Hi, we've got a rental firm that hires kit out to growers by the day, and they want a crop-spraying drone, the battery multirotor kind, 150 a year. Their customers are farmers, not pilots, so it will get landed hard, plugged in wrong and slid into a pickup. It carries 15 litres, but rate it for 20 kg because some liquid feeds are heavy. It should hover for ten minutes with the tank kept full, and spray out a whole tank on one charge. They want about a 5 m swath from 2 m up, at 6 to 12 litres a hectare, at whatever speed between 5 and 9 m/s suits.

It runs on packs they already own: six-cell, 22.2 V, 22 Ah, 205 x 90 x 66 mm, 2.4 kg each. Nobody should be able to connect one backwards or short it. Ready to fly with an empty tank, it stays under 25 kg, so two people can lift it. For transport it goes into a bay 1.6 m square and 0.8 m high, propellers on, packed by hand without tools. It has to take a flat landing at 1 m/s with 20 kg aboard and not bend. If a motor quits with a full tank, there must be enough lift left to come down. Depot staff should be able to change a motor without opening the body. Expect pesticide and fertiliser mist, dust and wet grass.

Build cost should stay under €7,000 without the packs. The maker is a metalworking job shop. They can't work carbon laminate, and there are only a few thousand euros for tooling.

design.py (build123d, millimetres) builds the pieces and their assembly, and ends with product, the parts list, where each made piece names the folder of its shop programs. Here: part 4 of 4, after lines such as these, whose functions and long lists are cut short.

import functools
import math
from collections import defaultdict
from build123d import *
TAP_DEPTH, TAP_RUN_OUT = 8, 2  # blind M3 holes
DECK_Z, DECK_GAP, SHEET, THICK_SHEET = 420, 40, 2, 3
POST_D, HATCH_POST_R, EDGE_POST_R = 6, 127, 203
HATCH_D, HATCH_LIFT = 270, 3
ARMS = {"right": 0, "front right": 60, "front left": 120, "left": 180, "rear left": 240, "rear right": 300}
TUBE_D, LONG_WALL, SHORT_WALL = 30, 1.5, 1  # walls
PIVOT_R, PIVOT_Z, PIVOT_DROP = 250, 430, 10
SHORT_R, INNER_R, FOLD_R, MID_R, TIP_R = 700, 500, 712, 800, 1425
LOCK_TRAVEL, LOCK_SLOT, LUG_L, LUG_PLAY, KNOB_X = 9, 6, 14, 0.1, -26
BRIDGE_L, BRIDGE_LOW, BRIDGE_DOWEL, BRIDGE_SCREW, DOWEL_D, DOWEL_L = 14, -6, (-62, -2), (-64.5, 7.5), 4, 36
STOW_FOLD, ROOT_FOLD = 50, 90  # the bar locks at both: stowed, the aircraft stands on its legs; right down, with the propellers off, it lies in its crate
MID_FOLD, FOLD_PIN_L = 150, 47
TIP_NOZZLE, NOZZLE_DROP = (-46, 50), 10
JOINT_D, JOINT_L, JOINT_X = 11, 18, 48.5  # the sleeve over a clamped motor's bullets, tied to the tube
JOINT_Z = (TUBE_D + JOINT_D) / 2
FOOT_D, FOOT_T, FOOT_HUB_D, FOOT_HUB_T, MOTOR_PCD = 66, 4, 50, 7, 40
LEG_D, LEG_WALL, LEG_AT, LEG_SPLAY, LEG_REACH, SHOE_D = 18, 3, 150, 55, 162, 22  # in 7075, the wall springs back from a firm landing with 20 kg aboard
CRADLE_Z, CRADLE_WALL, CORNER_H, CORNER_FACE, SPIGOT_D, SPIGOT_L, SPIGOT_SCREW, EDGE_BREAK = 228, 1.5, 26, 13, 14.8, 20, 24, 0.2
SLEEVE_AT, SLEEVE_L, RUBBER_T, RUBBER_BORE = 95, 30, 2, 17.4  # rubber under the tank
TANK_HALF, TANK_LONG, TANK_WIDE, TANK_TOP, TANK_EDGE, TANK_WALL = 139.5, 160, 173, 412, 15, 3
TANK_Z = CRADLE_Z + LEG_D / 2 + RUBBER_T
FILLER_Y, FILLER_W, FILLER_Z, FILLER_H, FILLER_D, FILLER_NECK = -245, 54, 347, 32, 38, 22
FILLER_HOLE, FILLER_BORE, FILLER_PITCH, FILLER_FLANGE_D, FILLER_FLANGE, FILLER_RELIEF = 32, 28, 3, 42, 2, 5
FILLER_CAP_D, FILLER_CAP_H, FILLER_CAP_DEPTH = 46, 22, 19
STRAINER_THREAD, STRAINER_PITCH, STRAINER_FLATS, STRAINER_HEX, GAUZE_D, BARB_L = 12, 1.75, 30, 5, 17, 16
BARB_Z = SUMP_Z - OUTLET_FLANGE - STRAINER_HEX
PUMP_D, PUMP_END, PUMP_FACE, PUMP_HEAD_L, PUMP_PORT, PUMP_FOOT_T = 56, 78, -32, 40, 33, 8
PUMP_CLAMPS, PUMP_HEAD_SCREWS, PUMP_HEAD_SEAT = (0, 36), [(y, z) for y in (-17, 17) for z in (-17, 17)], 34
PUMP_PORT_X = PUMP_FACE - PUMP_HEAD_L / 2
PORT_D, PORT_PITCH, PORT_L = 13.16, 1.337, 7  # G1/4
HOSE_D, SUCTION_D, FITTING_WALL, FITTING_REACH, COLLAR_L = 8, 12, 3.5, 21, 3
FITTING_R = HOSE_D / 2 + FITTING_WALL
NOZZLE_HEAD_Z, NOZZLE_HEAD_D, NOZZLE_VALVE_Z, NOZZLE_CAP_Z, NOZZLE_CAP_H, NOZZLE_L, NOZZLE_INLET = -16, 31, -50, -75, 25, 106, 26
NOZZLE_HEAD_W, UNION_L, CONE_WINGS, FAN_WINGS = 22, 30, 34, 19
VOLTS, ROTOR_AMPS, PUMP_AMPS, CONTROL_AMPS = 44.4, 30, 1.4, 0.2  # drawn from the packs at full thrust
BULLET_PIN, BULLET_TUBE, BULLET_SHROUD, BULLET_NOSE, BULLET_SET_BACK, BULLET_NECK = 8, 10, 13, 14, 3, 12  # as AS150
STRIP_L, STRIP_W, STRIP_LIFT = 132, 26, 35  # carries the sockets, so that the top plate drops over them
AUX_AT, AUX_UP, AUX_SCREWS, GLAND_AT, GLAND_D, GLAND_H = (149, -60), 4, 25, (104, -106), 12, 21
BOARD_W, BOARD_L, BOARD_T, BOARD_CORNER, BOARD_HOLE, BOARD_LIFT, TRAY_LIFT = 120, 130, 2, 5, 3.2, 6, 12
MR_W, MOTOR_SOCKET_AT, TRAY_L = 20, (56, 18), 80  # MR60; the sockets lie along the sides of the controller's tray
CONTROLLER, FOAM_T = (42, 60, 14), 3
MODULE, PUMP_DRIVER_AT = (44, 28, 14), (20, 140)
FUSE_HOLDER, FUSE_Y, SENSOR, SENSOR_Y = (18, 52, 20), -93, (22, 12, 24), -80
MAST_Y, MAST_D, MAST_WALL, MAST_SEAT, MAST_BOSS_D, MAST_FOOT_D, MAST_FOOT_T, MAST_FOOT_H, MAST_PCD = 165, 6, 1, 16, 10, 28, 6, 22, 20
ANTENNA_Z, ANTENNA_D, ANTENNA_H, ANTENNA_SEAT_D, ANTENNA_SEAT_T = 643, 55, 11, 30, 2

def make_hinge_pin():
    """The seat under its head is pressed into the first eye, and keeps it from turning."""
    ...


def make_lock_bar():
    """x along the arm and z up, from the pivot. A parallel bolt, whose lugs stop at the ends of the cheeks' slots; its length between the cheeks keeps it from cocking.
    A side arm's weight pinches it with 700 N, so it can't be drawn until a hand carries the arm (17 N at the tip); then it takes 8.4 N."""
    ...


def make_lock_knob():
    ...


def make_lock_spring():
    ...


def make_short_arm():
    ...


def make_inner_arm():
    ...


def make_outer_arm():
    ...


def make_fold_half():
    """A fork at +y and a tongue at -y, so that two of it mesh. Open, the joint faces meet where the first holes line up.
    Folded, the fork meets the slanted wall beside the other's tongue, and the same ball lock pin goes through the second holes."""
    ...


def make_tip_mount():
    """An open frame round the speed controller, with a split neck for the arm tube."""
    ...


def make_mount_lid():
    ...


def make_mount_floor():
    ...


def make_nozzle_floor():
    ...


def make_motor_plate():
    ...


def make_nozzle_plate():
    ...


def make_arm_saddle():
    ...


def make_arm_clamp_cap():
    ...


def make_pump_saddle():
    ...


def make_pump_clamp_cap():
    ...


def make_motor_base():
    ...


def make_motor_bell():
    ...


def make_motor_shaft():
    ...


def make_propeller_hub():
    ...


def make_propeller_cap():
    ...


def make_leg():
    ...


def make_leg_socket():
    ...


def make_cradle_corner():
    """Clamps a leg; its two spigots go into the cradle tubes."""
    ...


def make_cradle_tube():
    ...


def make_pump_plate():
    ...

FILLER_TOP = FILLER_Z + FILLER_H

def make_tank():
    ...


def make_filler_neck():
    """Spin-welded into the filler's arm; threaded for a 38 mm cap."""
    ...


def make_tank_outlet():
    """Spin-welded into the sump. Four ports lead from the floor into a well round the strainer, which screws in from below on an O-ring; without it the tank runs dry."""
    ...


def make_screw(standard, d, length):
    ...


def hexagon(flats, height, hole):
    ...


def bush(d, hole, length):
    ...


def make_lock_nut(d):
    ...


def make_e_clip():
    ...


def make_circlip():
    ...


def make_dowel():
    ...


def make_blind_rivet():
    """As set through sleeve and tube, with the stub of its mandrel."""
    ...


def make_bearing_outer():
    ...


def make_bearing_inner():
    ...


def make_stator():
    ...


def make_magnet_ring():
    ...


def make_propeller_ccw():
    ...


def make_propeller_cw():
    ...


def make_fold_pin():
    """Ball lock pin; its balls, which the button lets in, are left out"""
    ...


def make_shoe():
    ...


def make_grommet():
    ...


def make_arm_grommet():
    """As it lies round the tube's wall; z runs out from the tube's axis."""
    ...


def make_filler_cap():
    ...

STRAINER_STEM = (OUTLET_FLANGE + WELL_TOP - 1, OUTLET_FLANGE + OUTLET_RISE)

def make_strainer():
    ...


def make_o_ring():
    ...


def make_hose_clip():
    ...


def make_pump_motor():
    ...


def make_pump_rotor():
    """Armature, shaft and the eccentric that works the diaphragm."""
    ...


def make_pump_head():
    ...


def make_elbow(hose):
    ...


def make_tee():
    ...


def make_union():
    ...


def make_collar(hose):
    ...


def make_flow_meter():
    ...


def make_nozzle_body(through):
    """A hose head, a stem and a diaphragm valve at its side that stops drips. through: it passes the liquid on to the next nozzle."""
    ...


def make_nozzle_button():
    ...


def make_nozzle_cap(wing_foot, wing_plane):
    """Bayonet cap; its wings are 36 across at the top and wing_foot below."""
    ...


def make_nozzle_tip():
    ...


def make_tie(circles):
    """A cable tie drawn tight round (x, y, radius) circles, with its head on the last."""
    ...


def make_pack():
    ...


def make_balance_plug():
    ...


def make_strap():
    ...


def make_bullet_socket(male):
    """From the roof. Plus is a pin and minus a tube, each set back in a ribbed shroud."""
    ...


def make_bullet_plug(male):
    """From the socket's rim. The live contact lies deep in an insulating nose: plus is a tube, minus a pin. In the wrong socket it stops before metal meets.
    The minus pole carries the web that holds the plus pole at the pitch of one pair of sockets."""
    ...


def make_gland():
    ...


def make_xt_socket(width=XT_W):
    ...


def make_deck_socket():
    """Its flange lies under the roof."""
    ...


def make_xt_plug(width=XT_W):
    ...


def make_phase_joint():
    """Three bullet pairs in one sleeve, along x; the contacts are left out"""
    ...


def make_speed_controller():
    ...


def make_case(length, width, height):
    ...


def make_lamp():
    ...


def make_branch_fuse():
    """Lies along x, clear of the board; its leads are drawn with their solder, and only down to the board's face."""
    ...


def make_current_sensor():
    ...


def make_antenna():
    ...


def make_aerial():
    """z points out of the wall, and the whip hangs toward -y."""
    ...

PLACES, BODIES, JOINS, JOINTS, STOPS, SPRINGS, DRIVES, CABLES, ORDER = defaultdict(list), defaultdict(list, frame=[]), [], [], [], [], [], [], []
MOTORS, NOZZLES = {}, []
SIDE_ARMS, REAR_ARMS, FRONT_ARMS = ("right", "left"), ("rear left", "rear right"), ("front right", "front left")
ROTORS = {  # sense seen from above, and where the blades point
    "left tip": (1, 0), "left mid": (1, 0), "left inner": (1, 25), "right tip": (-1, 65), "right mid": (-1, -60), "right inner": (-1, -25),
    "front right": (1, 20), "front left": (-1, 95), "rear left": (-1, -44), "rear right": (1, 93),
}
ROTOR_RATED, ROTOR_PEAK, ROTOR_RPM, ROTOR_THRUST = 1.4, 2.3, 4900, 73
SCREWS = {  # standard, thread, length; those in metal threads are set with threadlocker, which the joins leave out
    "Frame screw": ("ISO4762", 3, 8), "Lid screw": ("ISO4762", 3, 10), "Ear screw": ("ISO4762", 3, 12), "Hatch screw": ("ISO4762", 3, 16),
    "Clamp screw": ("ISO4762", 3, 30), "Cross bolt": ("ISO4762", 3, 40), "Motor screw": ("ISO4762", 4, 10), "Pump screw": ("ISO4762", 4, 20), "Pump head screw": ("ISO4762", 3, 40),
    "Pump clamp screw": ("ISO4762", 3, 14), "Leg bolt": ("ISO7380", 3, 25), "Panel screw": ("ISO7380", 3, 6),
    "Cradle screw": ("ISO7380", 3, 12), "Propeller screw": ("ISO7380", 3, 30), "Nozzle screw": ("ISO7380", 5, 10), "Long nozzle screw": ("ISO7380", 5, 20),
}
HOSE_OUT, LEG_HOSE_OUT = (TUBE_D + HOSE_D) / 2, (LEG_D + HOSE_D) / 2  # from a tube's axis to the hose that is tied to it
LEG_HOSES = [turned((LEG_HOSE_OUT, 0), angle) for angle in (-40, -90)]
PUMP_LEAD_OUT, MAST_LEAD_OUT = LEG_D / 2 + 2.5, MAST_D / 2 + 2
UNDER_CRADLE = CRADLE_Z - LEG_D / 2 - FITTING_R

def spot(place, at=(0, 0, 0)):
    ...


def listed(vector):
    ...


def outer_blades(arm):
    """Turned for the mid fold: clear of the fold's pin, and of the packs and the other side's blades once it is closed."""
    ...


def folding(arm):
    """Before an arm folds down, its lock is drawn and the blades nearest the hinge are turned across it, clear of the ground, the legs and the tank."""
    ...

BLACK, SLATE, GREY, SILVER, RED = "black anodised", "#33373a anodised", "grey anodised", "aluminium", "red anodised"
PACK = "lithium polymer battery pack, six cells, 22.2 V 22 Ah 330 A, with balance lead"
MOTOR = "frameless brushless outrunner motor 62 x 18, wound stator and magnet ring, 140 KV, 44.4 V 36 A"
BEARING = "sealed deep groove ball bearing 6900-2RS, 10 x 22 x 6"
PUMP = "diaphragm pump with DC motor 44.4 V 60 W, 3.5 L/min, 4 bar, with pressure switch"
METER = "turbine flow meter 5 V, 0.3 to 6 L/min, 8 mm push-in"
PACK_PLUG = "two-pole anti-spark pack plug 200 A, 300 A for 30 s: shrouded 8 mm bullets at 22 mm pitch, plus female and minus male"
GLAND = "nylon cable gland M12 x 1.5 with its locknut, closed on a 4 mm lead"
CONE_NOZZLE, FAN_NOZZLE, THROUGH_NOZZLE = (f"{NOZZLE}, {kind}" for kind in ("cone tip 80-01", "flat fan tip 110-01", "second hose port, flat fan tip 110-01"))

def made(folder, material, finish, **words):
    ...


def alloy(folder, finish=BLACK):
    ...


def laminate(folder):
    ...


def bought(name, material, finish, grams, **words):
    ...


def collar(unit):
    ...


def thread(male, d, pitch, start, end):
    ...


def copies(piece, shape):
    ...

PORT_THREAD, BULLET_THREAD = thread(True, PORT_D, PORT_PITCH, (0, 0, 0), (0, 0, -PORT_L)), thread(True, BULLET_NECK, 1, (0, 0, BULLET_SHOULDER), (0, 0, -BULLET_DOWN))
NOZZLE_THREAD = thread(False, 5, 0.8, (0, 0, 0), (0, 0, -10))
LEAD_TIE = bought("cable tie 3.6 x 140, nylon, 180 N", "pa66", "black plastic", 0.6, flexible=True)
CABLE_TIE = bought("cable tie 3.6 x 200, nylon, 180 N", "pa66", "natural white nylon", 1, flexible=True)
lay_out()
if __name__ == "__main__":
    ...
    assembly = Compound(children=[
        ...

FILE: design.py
        *copies("Hinge pin", make_hinge_pin()),  # Hinge pin
        *copies("Lock bar", make_lock_bar()),  # Lock bar
        *copies("Lock knob", make_lock_knob()),  # Lock knob
        *copies("Lock spring", make_lock_spring()),  # Lock spring
        *copies("Short arm", make_short_arm()),  # Short arm
        *copies("Inner arm", make_inner_arm()),  # Inner arm
        *copies("Outer arm", make_outer_arm()),  # Outer arm
        *copies("Fold half", make_fold_half()),  # Fold half
        *copies("Tip mount", make_tip_mount()),  # Tip mount
        *copies("Red tip mount", make_tip_mount()),  # Red tip mount
        *copies("Mount lid", make_mount_lid()),  # Mount lid
        *copies("Red mount lid", make_mount_lid()),  # Red mount lid
        *copies("Nozzle floor", make_nozzle_floor()),  # Nozzle floor
        *copies("Red mount floor", make_mount_floor()),  # Red mount floor
        *copies("Motor plate", make_motor_plate()),  # Motor plate
        *copies("Nozzle plate", make_nozzle_plate()),  # Nozzle plate
        *copies("Red saddle", make_arm_saddle()),  # Red saddle
        *copies("Silver saddle", make_arm_saddle()),  # Silver saddle
        *copies("Red clamp cap", make_arm_clamp_cap()),  # Red clamp cap
        *copies("Silver clamp cap", make_arm_clamp_cap()),  # Silver clamp cap
        *copies("Pump saddle", make_pump_saddle()),  # Pump saddle
        *copies("Pump clamp cap", make_pump_clamp_cap()),  # Pump clamp cap
        *copies("Pump plate", make_pump_plate()),  # Pump plate
        *copies("Motor base", make_motor_base()),  # Motor base
        *copies("Motor bell", make_motor_bell()),  # Motor bell
        *copies("Motor shaft", make_motor_shaft()),  # Motor shaft
        *copies("Propeller hub", make_propeller_hub()),  # Propeller hub
        *copies("Propeller cap", make_propeller_cap()),  # Propeller cap
        *copies("Leg", make_leg()),  # Leg
        *copies("Leg socket", make_leg_socket()),  # Leg socket
        *copies("Cradle corner", make_cradle_corner()),  # Cradle corner
        *copies("Cradle tube", make_cradle_tube()),  # Cradle tube
        *copies("Tank", make_tank()),  # Tank
        *copies("Filler neck", make_filler_neck()),  # Filler neck
        *copies("Tank outlet", make_tank_outlet()),  # Tank outlet
        *copies("Stator", make_stator()),  # Stator
        *copies("Magnet ring", make_magnet_ring()),  # Magnet ring
        *copies("Bearing outer ring", make_bearing_outer()),  # Bearing outer ring
        *copies("Bearing inner ring", make_bearing_inner()),  # Bearing inner ring
        *copies("Shaft circlip", make_circlip()),  # Shaft circlip
        *copies("Anticlockwise propeller", make_propeller_ccw()),  # Anticlockwise propeller
        *copies("Clockwise propeller", make_propeller_cw()),  # Clockwise propeller
        *copies("Speed controller", make_speed_controller()),  # Speed controller
        *copies("Flight controller", make_case(*CONTROLLER)),  # Flight controller
        *copies("Power module", make_case(*MODULE)),  # Power module
        *copies("Receiver", make_case(*MODULE)),  # Receiver
        *copies("Data unit", make_case(*MODULE)),  # Data unit
        *copies("Main fuse", make_case(*FUSE_HOLDER)),  # Main fuse
        *copies("Branch fuse", make_branch_fuse()),  # Branch fuse
        *copies("Current sensor", make_current_sensor()),  # Current sensor
        *copies("Pump driver", make_case(*MODULE)),  # Pump driver
        *copies("Status lamp", make_lamp()),  # Status lamp
        *copies("Satellite antenna", make_antenna()),  # Satellite antenna
        *copies("Aerial", make_aerial()),  # Aerial
        *copies("Aerial nut", hexagon(8, 2, 6.35)),  # Aerial nut
        *copies("Battery pack", make_pack()),  # Battery pack
        *copies("Balance plug", make_balance_plug()),  # Balance plug
        *copies("Battery strap", make_strap()),  # Battery strap
        *copies("Red bullet socket", make_bullet_socket(male=True)),  # Red bullet socket
        *copies("Black bullet socket", make_bullet_socket(male=False)),  # Black bullet socket
        *copies("Socket nut", hexagon(15, 3, BULLET_NECK)),  # Socket nut
        *copies("Red bullet plug", make_bullet_plug(male=False)),  # Red bullet plug
        *copies("Black bullet plug", make_bullet_plug(male=True)),  # Black bullet plug
        *copies("Board socket", make_xt_socket()),  # Board socket
        *copies("Deck socket", make_deck_socket()),  # Deck socket
        *copies("Power plug", make_xt_plug()),  # Power plug
        *copies("Motor socket", make_xt_socket(MR_W)),  # Motor socket
        *copies("Motor plug", make_xt_plug(MR_W)),  # Motor plug
        *copies("Phase joint", make_phase_joint()),  # Phase joint
        *copies("Gland", make_gland()),  # Gland
        *copies("Gland nut", hexagon(18, 5, GLAND_D)),  # Gland nut
        *copies("Grommet", make_grommet()),  # Grommet
        *copies("Arm grommet", make_arm_grommet()),  # Arm grommet
        *copies("Pump motor", make_pump_motor()),  # Pump motor
        *copies("Pump rotor", make_pump_rotor()),  # Pump rotor
        *copies("Pump head", make_pump_head()),  # Pump head
        *copies("Suction elbow", make_elbow(SUCTION_D)),  # Suction elbow
        *copies("Suction elbow collar", make_collar(SUCTION_D)),  # Suction elbow collar
        *copies("Delivery elbow", make_elbow(HOSE_D)),  # Delivery elbow
        *copies("Delivery elbow collar", make_collar(HOSE_D)),  # Delivery elbow collar
        *copies("Tee", make_tee()),  # Tee
        *copies("Tee collar", make_collar(HOSE_D)),  # Tee collar
        *copies("Union", make_union()),  # Union
        *copies("Union collar", make_collar(HOSE_D)),  # Union collar
        *copies("Flow meter", make_flow_meter()),  # Flow meter
        *copies("Flow meter collar", make_collar(HOSE_D)),  # Flow meter collar
        *copies("Strainer", make_strainer()),  # Strainer
        *copies("O-ring", make_o_ring()),  # O-ring
        *copies("Hose clip", make_hose_clip()),  # Hose clip
        *copies("Filler cap", make_filler_cap()),  # Filler cap
        *copies("Cone nozzle body", make_nozzle_body(False)),  # Cone nozzle body
        *copies("Cone nozzle button", make_nozzle_button()),  # Cone nozzle button
        *copies("Cone nozzle cap", make_nozzle_cap(CONE_WINGS, Plane.YZ)),  # Cone nozzle cap
        *copies("Cone nozzle tip", make_nozzle_tip()),  # Cone nozzle tip
        *copies("Fan nozzle body", make_nozzle_body(False)),  # Fan nozzle body
        *copies("Fan nozzle button", make_nozzle_button()),  # Fan nozzle button
        *copies("Fan nozzle cap", make_nozzle_cap(FAN_WINGS, Plane.XZ)),  # Fan nozzle cap
        *copies("Fan nozzle tip", make_nozzle_tip()),  # Fan nozzle tip
        *copies("Through nozzle body", make_nozzle_body(True)),  # Through nozzle body
        *copies("Through nozzle button", make_nozzle_button()),  # Through nozzle button
        *copies("Through nozzle cap", make_nozzle_cap(FAN_WINGS, Plane.XZ)),  # Through nozzle cap
        *copies("Through nozzle tip", make_nozzle_tip()),  # Through nozzle tip
        *copies("Nozzle spacer", bush(10, 5.3, NOZZLE_DROP)),  # Nozzle spacer
        *copies("Board standoff", hexagon(5.5, BOARD_LIFT, 3)),  # Board standoff
        *copies("Hatch spacer", bush(POST_D, 3.2, HATCH_LIFT)),  # Hatch spacer
        *copies("Post", bush(POST_D, 3, DECK_GAP)),  # Post
        *copies("Strip post", bush(POST_D, 3, STRIP_LIFT)),  # Strip post
        *copies("Tray standoff", hexagon(5.5, TRAY_LIFT, 3)),  # Tray standoff
        *copies("Fold pin", make_fold_pin()),  # Fold pin
        *copies("Shoe", make_shoe()),  # Shoe
        *copies("Cradle sleeve", bush(LEG_D + 2 * RUBBER_T, RUBBER_BORE, SLEEVE_L)),  # Cradle sleeve
        *copies("Arm tie", make_tie([(0, 0, TUBE_D / 2), (0, -HOSE_OUT, HOSE_D / 2)])),  # Arm tie
        *copies("Black arm tie", make_tie([(0, 0, TUBE_D / 2), (0, -HOSE_OUT, HOSE_D / 2)])),  # Black arm tie
        *copies("Leg tie", make_tie([(0, 0, LEG_D / 2), *[(x, y, HOSE_D / 2) for x, y in LEG_HOSES[::-1]]])),  # Leg tie
        *copies("Cross hose tie", make_tie([(0, 0, LEG_D / 2), (0, -LEG_HOSE_OUT, HOSE_D / 2)])),  # Cross hose tie
        *copies("Deck tie", make_tie([*[(side * (HOSE_D / 2 - 0.1), SHEET - 0.1, 0.1) for side in (1, -1)], (0, -HOSE_D / 2, HOSE_D / 2)])),  # Deck tie
        *copies("Cradle tie", make_tie([(0, 0, LEG_D / 2), (0, UNDER_CRADLE - CRADLE_Z, FITTING_R)])),  # Cradle tie
        *copies("Lead tie", make_tie([(0, 0, LEG_D / 2), (0, -PUMP_LEAD_OUT, PUMP_LEAD_OUT - LEG_D / 2)])),  # Lead tie
        *copies("Phase tie", make_tie([(0, JOINT_Z, JOINT_D / 2), (0, 0, TUBE_D / 2)])),  # Phase tie
        *copies("Mast tie", make_tie([(0, 0, MAST_D / 2), (0, -MAST_LEAD_OUT, MAST_LEAD_OUT - MAST_D / 2)])),  # Mast tie
        *copies("Dowel", make_dowel()),  # Dowel
        *copies("Blind rivet", make_blind_rivet()),  # Blind rivet
        *copies("E-clip", make_e_clip()),  # E-clip
        *copies("Lock nut M3", make_lock_nut(3)),  # Lock nut M3
        *copies("Lock nut M4", make_lock_nut(4)),  # Lock nut M4
        *copies("Frame screw", make_screw(*SCREWS["Frame screw"])),  # Frame screw
        *copies("Lid screw", make_screw(*SCREWS["Lid screw"])),  # Lid screw
        *copies("Ear screw", make_screw(*SCREWS["Ear screw"])),  # Ear screw
        *copies("Hatch screw", make_screw(*SCREWS["Hatch screw"])),  # Hatch screw
        *copies("Clamp screw", make_screw(*SCREWS["Clamp screw"])),  # Clamp screw
        *copies("Cross bolt", make_screw(*SCREWS["Cross bolt"])),  # Cross bolt
        *copies("Motor screw", make_screw(*SCREWS["Motor screw"])),  # Motor screw
        *copies("Pump screw", make_screw(*SCREWS["Pump screw"])),  # Pump screw
        *copies("Pump head screw", make_screw(*SCREWS["Pump head screw"])),  # Pump head screw
        *copies("Pump clamp screw", make_screw(*SCREWS["Pump clamp screw"])),  # Pump clamp screw
        *copies("Cradle screw", make_screw(*SCREWS["Cradle screw"])),  # Cradle screw
        *copies("Leg bolt", make_screw(*SCREWS["Leg bolt"])),  # Leg bolt
        *copies("Panel screw", make_screw(*SCREWS["Panel screw"])),  # Panel screw
        *copies("Propeller screw", make_screw(*SCREWS["Propeller screw"])),  # Propeller screw
        *copies("Nozzle screw", make_screw(*SCREWS["Nozzle screw"])),  # Nozzle screw
        *copies("Long nozzle screw", make_screw(*SCREWS["Long nozzle screw"])),  # Long nozzle screw
    ])

    locks, pins = {f"{arm} lock": LOCK_TRAVEL for arm in ARMS}, {f"{arm} fold pin": FOLD_PIN_L + 1 for arm in SIDE_ARMS}
    ready = {name: value for arm in ARMS for name, value in folding(arm).items()} | outer_blades("right") | outer_blades("left")
    stowing = [{f"{arm} fold": STOW_FOLD for arm in FRONT_ARMS + REAR_ARMS} | pins, {f"{arm} mid fold": MID_FOLD for arm in SIDE_ARMS}, {f"{arm} fold": STOW_FOLD for arm in SIDE_ARMS}]
    product = {
        "name": "J-15L ten-rotor crop spraying drone",
        "yearly": 150,
        "pieces": {
            "Bottom plate": laminate("bottom_plate"),
            "Top plate": laminate("top_plate"),
            "Hatch": laminate("hatch"),
            "Hatch seal": made("hatch_seal", "foam", "black foam"),
            "Socket strip": laminate("socket_strip"),
            "Side wall": laminate("side_wall"),
            "Lamp wall": laminate("lamp_wall"),
            "Controller tray": laminate("controller_tray"),
            "Distribution board": made("distribution_board", "FR4", "black plastic"),
            "Grip pad": made("grip_pad", "rubber EPDM", "black rubber"),
            "Tank pad": made("tank_pad", "foam", "black foam"),
            "Damping pad": made("damping_pad", "foam", "grey foam"),
            "Mast foot": alloy("mast_foot"),
            "Mast": laminate("mast"),
            "Antenna seat": alloy("antenna_seat"),
            "Hinge cheek": made("hinge_cheek", "aluminium 7075-T6", GREY),
            "Hinge bridge": alloy("hinge_bridge", GREY),
            "Arm socket": made("arm_socket", "aluminium 7075-T6", GREY),
            "Hinge pin": made("hinge_pin", "stainless steel 420", "stainless steel"),
            "Lock bar": made("lock_bar", "stainless steel 303", "stainless steel"),
            "Lock knob": alloy("lock_knob", RED),
            "Lock spring": made("lock_spring", "stainless steel 304", "stainless steel"),
            "Short arm": laminate("short_arm"),
            "Inner arm": laminate("inner_arm"),

            "Outer arm": laminate("outer_arm"),
            "Fold half": made("fold_half", "aluminium 7075-T6", BLACK),
            "Tip mount": alloy("tip_mount", SLATE),
            "Red tip mount": alloy("tip_mount", RED),
            "Mount lid": alloy("mount_lid", SLATE),
            "Red mount lid": alloy("mount_lid", RED),
            "Nozzle floor": made("nozzle_floor", "aluminium 7075-T6", SLATE),
            "Red mount floor": alloy("mount_floor", RED),
            "Motor plate": laminate("motor_plate"),
            "Nozzle plate": laminate("nozzle_plate"),
            "Red saddle": alloy("arm_saddle", RED),
            "Silver saddle": alloy("arm_saddle", SILVER),
            "Red clamp cap": alloy("arm_clamp_cap", RED),
            "Silver clamp cap": alloy("arm_clamp_cap", SILVER),
            "Pump saddle": alloy("pump_saddle"),
            "Pump clamp cap": alloy("pump_clamp_cap"),
            "Pump plate": laminate("pump_plate"),
            "Motor base": alloy("motor_base"),
            "Motor bell": made("motor_bell", "aluminium 7075-T6", BLACK),
            "Motor shaft": made("motor_shaft", "stainless steel 420", "stainless steel"),
            "Propeller hub": alloy("propeller_hub", SILVER),
            "Propeller cap": alloy("propeller_cap", SILVER),
            "Leg": made("leg", "aluminium 7075-T6", BLACK),
            "Leg socket": alloy("leg_socket"),
            "Cradle corner": alloy("cradle_corner"),
            "Cradle tube": alloy("cradle_tube"),
            "Tank": made("tank", "HDPE", "#e6cf08 plastic"),
            "Filler neck": made("filler_neck", "HDPE", "#e6cf08 plastic", threads=[thread(True, FILLER_D, FILLER_PITCH, (0, 0, FILLER_NECK), (0, 0, FILLER_FLANGE + FILLER_RELIEF))]),
            "Tank outlet": made("tank_outlet", "HDPE", "#e6cf08 plastic"),
            "Stator": bought(MOTOR, "copper on silicon steel", "copper", 180),
            "Magnet ring": bought(MOTOR, "steel ring with neodymium magnets", "nickel", 75),
            "Bearing outer ring": bought(BEARING, "steel", "steel", 6.6),
            "Bearing inner ring": bought(BEARING, "steel", "steel", 3.4),
            "Shaft circlip": bought("shaft circlip DIN 471 10 x 1, groove 9.6 x 1.1", "stainless spring steel", "stainless steel", 0.4, flexible=True),
            "Anticlockwise propeller": bought("carbon propeller, 600 mm, pitch 200, anticlockwise", "carbon fibre", "#30343f plastic", 72),
            "Clockwise propeller": bought("carbon propeller, 600 mm, pitch 200, clockwise", "carbon fibre", "#30343f plastic", 72),
            "Speed controller": bought("potted brushless speed controller 44.4 V 40 A", "aluminium", BLACK, 48),
            "Flight controller": bought("flight controller 5 V 3 W, ten motor outputs, gyroscopes and barometer", "aluminium", SILVER, 55),
            "Power module": bought("power module, 44.4 V in, 5 V 3 A out, senses bus voltage, mid-point voltage and current", "aluminium", SILVER, 32),
            "Receiver": bought("2.4 GHz control and telemetry receiver 5 V 1 W", "ABS", "black plastic", 20),
            "Data unit": bought("flight data recorder 5 V 0.3 W", "aluminium", SILVER, 28),
            "Main fuse": bought("bolt-down MIDI fuse 200 A 58 V, in a covered holder with two M5 studs", "PA6-GF30", "black plastic", 32),
            "Branch fuse": bought("ceramic fuse 6.3 x 32 with solder leads, 30 A 125 V DC, breaks 10 kA", "ceramic", "white plastic", 3),
            "Current sensor": bought("Hall current sensor 400 A, 5 V 0.1 W, 11 mm window", "PBT", "blue plastic", 18),
            "Pump driver": bought("pump driver 44.4 V 3 A with flow meter input, fused", "aluminium", SILVER, 32),
            "Status lamp": bought("status lamp module 5 V 0.5 W", "PC", "white plastic", 12),
            "Satellite antenna": bought("satellite receiver and compass 5 V 0.4 W", "ASA", "white plastic", 35),
            "Aerial": bought("whip aerial with SMA bulkhead", "TPE", "black plastic", 20, threads=[thread(True, 6.35, 0.71, (0, 0, 0), (0, 0, -8))]),
            "Aerial nut": bought("SMA bulkhead nut", "brass", "gold", 0.4, threads=[thread(False, 6.35, 0.71, (0, 0, 0), (0, 0, 2))]),
            "Battery pack": bought(PACK, "lithium polymer", "#17181c plastic", 2395),
            "Balance plug": bought(PACK, "PA6", "white plastic", 5),
            "Battery strap": bought("hook-and-loop battery strap 20 x 500", "fabric", "black fabric", 8, flexible=True),
            "Red bullet socket": bought("shrouded 8 mm bullet panel socket 200 A, 300 A for 30 s, male, red", "PA6", "red plastic", 8, threads=[BULLET_THREAD]),
            "Black bullet socket": bought("shrouded 8 mm bullet panel socket 200 A, 300 A for 30 s, female, black", "PA6", "black plastic", 8, threads=[BULLET_THREAD]),
            "Socket nut": bought("panel nut M12 x 1", "PA6", "black plastic", 0.4, threads=[thread(False, BULLET_NECK, 1, (0, 0, 0), (0, 0, 3))]),
            "Red bullet plug": bought(PACK_PLUG, "PA6", "red plastic", 9),
            "Black bullet plug": bought(PACK_PLUG, "PA6", "black plastic", 10),
            "Board socket": bought("XT60 board socket 60 A", "PA6", "#f0b010 plastic", 4),
            "Deck socket": bought("XT60 panel socket 60 A, flange with two M3 inserts", "PA6", "#f0b010 plastic", 7, threads=[thread(False, 3, 0.5, (-AUX_UP - SHEET, y, 0), (-AUX_UP - SHEET - 4, y, 0)) for y in (-AUX_SCREWS / 2, AUX_SCREWS / 2)]),
            "Power plug": bought("XT60 plug 60 A", "PA6", "#f0b010 plastic", 4),
            "Motor socket": bought("MR60 three-pole socket 30 A, 60 A peak", "PA6", "#f0b010 plastic", 4),
            "Motor plug": bought("MR60 three-pole plug 30 A, 60 A peak", "PA6", "#f0b010 plastic", 4),
            "Phase joint": bought("three insulated 3.5 mm bullet connector pairs 50 A, in a heat-shrink sleeve", "brass", "black plastic", 4),
            "Gland": bought(GLAND, "PA6", "black plastic", 3.9, threads=[thread(True, GLAND_D, 1.5, (0, 0, 0), (0, 0, -7))]),
            "Gland nut": bought(GLAND, "PA6", "black plastic", 1, threads=[thread(False, GLAND_D, 1.5, (0, 0, 0), (0, 0, 5))]),
            "Grommet": bought("rubber grommet for a 12 mm hole, 12 x 8, 2 mm panel", "rubber", "black rubber", 1, flexible=True),
            "Arm grommet": bought("rubber grommet for a 10 mm hole, 10 x 7, 1.5 mm wall", "rubber", "black rubber", 0.5, flexible=True),
            "Pump motor": bought(PUMP, "steel", "black paint", 250, threads=[thread(False, 3, 0.5, (PUMP_FACE, y, z), (PUMP_FACE + TAP_DEPTH, y, z)) for y, z in PUMP_HEAD_SCREWS]),
            "Pump rotor": bought(PUMP, "steel", "steel", 150),
            "Pump head": bought(PUMP, "PP", "#e4e2d8 plastic", 110, threads=[thread(False, PORT_D, PORT_PITCH, (PUMP_PORT_X, k * PUMP_PORT, 0), (PUMP_PORT_X, k * (PUMP_PORT - PORT_L - 2), 0)) for k in (-1, 1)]),
            "Suction elbow": bought("push-in elbow G1/4, 12 mm hose", "acetal", "black plastic", 14, threads=[PORT_THREAD]),
            "Suction elbow collar": collar("push-in elbow G1/4, 12 mm hose"),
            "Delivery elbow": bought("push-in elbow G1/4, 8 mm hose", "acetal", "black plastic", 10, threads=[PORT_THREAD]),
            "Delivery elbow collar": collar("push-in elbow G1/4, 8 mm hose"),
            "Tee": bought("push-in tee, 8 mm hose", "acetal", "black plastic", 10),
            "Tee collar": collar("push-in tee, 8 mm hose"),
            "Union": bought("push-in union, 8 mm hose", "acetal", "black plastic", 6),
            "Union collar": collar("push-in union, 8 mm hose"),
            "Flow meter": bought(METER, "acetal", "black plastic", 28),
            "Flow meter collar": collar(METER),
            "Strainer": bought("screw-in tank strainer M12, 100 mesh, with a barb for 8 mm bore hose", "PP", "#e8e4b8 plastic", 8, threads=[thread(True, STRAINER_THREAD, STRAINER_PITCH, *[(0, 0, z) for z in STRAINER_STEM])]),
            "O-ring": {"bought": "ORING 20x2", "material": "rubber FKM"},
            "Hose clip": bought("one-ear hose clip 11.3 to 13.8", "stainless steel 304", "stainless steel", 1.5),
            "Filler cap": bought("screw cap 38 mm with liner and one-way vent", "PP", "white plastic", 12, threads=[thread(False, FILLER_D, FILLER_PITCH, (0, 0, 0), (0, 0, FILLER_CAP_DEPTH))]),
            "Cone nozzle body": bought(CONE_NOZZLE, "PP", "black plastic", 36, threads=[NOZZLE_THREAD]),
            "Cone nozzle button": bought(CONE_NOZZLE, "PP", "red plastic", 1),
            "Cone nozzle cap": bought(CONE_NOZZLE, "acetal", "#1488f0 plastic", 8),
            "Cone nozzle tip": bought(CONE_NOZZLE, "acetal", "#28307c plastic", 1),
            "Fan nozzle body": bought(FAN_NOZZLE, "PP", "black plastic", 36, threads=[NOZZLE_THREAD]),
            "Fan nozzle button": bought(FAN_NOZZLE, "PP", "red plastic", 1),
            "Fan nozzle cap": bought(FAN_NOZZLE, "acetal", "#1488f0 plastic", 8),
            "Fan nozzle tip": bought(FAN_NOZZLE, "acetal", "#28307c plastic", 1),
            "Through nozzle body": bought(THROUGH_NOZZLE, "PP", "black plastic", 36, threads=[NOZZLE_THREAD]),
            "Through nozzle button": bought(THROUGH_NOZZLE, "PP", "red plastic", 1),
            "Through nozzle cap": bought(THROUGH_NOZZLE, "acetal", "#1488f0 plastic", 8),
            "Through nozzle tip": bought(THROUGH_NOZZLE, "acetal", "#28307c plastic", 1),
            "Nozzle spacer": bought("aluminium round spacer M5 x 10, plain, outside 10", "aluminium", SILVER, 1.5),
            "Board standoff": bought("nylon standoff M3 x 6, tapped through", "PA6", "black plastic", 0.15, threads=[thread(False, 3, 0.5, (0, 0, 0), (0, 0, BOARD_LIFT))]),
            "Hatch spacer": bought("aluminium round spacer M3 x 3, plain, outside 6", "aluminium", RED, 0.2),
            "Post": bought("aluminium round spacer M3 x 40, threaded, outside 6", "aluminium", BLACK, 2.4, threads=[thread(False, 3, 0.5, (0, 0, z), (0, 0, DECK_GAP / 2)) for z in (0, DECK_GAP)]),
            "Strip post": bought("aluminium round spacer M3 x 35, threaded, outside 6", "aluminium", BLACK, 2.1, threads=[thread(False, 3, 0.5, (0, 0, z), (0, 0, STRIP_LIFT / 2)) for z in (0, STRIP_LIFT)]),
            "Tray standoff": bought("nylon standoff M3 x 12, tapped through", "PA6", "black plastic", 0.3, threads=[thread(False, 3, 0.5, (0, 0, z), (0, 0, TRAY_LIFT / 2)) for z in (0, TRAY_LIFT)]),
            "Fold pin": bought("ball lock pin 6 x 40, button head, stainless, 16 kN double shear", "stainless steel 17-4PH", "blackened steel", 14),
            "Shoe": bought("rubber ferrule for 18 mm tube", "rubber EPDM", "black rubber", 6),
            "Cradle sleeve": bought("rubber sleeve for 18 mm tube, 2 thick, 30 long", "rubber EPDM", "black rubber", 4),
            "Arm tie": CABLE_TIE,
            "Black arm tie": {**CABLE_TIE, "finish": "black plastic"},
            "Leg tie": CABLE_TIE,
            "Cross hose tie": CABLE_TIE,
            "Deck tie": LEAD_TIE,
            "Cradle tie": CABLE_TIE,
            "Lead tie": LEAD_TIE,
            "Phase tie": {**CABLE_TIE, "finish": "black plastic"},
            "Mast tie": LEAD_TIE,
            "Dowel": {"bought": f"ISO2338 {DOWEL_D}x{DOWEL_L}"},
            "Blind rivet": bought("blind rivet 3.2 x 8, dome, aluminium, grip 3.5 to 5", "aluminium AlMg3.5", BLACK, 0.4, set=True),
            "E-clip": {"bought": "DIN6799 5"},
            "Lock nut M3": {"bought": "ISO10511 M3"},
            "Lock nut M4": {"bought": "ISO10511 M4"},
            **{name: {"bought": f"{standard} M{d}x{length}"} for name, (standard, d, length) in SCREWS.items()},
        },
        "bodies": dict(BODIES),
        "joins": JOINS,
        "joints": JOINTS,
        "stops": STOPS,
        "springs": SPRINGS,
        "drives": DRIVES,
        "tools": [{"on": "Tank-1", "at": [0, 0, (TANK_Z + TANK_TOP) / 2], "payload_kg": 20}],
        "balances": True,
        # 44.4 V: two packs in series on the distribution board, 110 A in hover (132 with 20 kg) and 300 A for seconds at full thrust.
        #   The packs' own 8 AWG leads lie in the open air; in the frame the leads are 6 AWG. A 200 A fuse in the series link bears full thrust and opens on a short circuit.
        #   Each pack has one two-pole plug, its bullets of opposite gender and 22 apart. It enters only the left or the right pair of sockets, and one way round:
        #   the middle two (minus and plus of the bus) stand 42 apart, and the outer two (the series link) 86.
        #   Ten XT60 outlets, 30 A each at most and each behind its own 30 A fuse on the board, feed ten 40 A speed controllers by pairs of thin-wall 12 AWG: six in the tip mounts, four on the deck.
        #   Each controller reaches its motor by three thin-wall 14 AWG leads, and takes its throttle from the flight controller by a white signal lead.
        #   A deck controller has a 130 mm supply lead, and a motor lead that ends in an MR60 socket on the tray; the arm's lead plugs in there, and joins the motor's own by bullets on the tube.
        #   Behind a 5 A fuse on the board, one outlet feeds the pump driver (1.4 A), which feeds the pump and reads the flow meter.
        #   Behind a 2 A fuse, another feeds the power module (0.2 A): its lead comes up through the gland, and its yellow plug in the roof switches the controls on.
        # 22.2 V: behind a 0.5 A fuse, the tap outlet gives the power module the voltage between the packs, and carries no load.
        # 5 V, 3 A: the power module feeds the current sensor and the flight controller, and through that receiver, data unit, satellite antenna and status lamp.
        # The packs have no cut-off of their own: the flight controller reads each pack's voltage and the current, and lands before the weaker one runs flat.
        # There are no brakes, encoders or stop button: the transmitter disarms the motors, and the bullets isolate them.
        # Slack: a loop in the frame for each root fold, and a coil in the inner arm for the mid fold. The 14 mm cable there is the spiral wrap round three leads.
        # The cores of a lead are drawn as one cable, and the plugs of the signal leads and those inside the tip mounts are left out
        # The clear cables are polyurethane hoses: strainer, pump, flow meter, three tees, six nozzles
        "cables": CABLES,
        "order": ORDER,
        "show": [
            {"move": ready, "seconds": 0.3},
            *[{"move": step, "seconds": 0.6} for step in stowing],
            {"move": dict.fromkeys(locks, 0), "seconds": 0.3},
            {"move": locks, "seconds": 0.2},
            *[{"move": dict.fromkeys(step, 0), "seconds": 0.5} for step in stowing[::-1]],
            {"move": dict.fromkeys(locks, 0), "seconds": 0.2},
            {"move": {"pump": 2160, **{f"{rotor} rotor": 1800 * sense for rotor, (sense, _) in ROTORS.items()}}, "seconds": 2.6, "steady": True},
        ],
        "carries": [{"on": ["Tank-1"], "newtons": 200}],
        "spec": {
            "grams": 21000,
            "volts": VOLTS,
            "watts": 4900,
            "run_hours": 0.17,  # in hover with the tank kept full
            "size": [None, None, ANTENNA_Z + ANTENNA_H],
            "mates": [["Pump head-1", "G1/4"], ["Motor base-1", f"PCD {MOTOR_PCD}"]],
            "loads": [
                {"on": "Tip mount-1", "newtons": ROTOR_THRUST, "way": [0, 0, 1], "at": listed(MOTORS["right tip"].position)},
                {"joint": "right fold", "newton_metres": round(ROTOR_THRUST * sum(r - PIVOT_R for r in (INNER_R, MID_R, TIP_R)) / 1000)},
            ],
            "flows": [
                {"of": "water", "bar": 0, "in": [0, FILLER_Y, FILLER_TOP + FILLER_NECK - 3], "out": [0, 0, BARB_Z - BARB_L + 2], "bore": 5},
                {"of": "water", "bar": 4, "in": listed(spot(NOZZLES[1], (14 - NOZZLE_INLET, 0, NOZZLE_HEAD_Z))), "out": listed(spot(NOZZLES[1], (0, 0, 4 - NOZZLE_L))), "bore": 1},
            ],
        },
    }
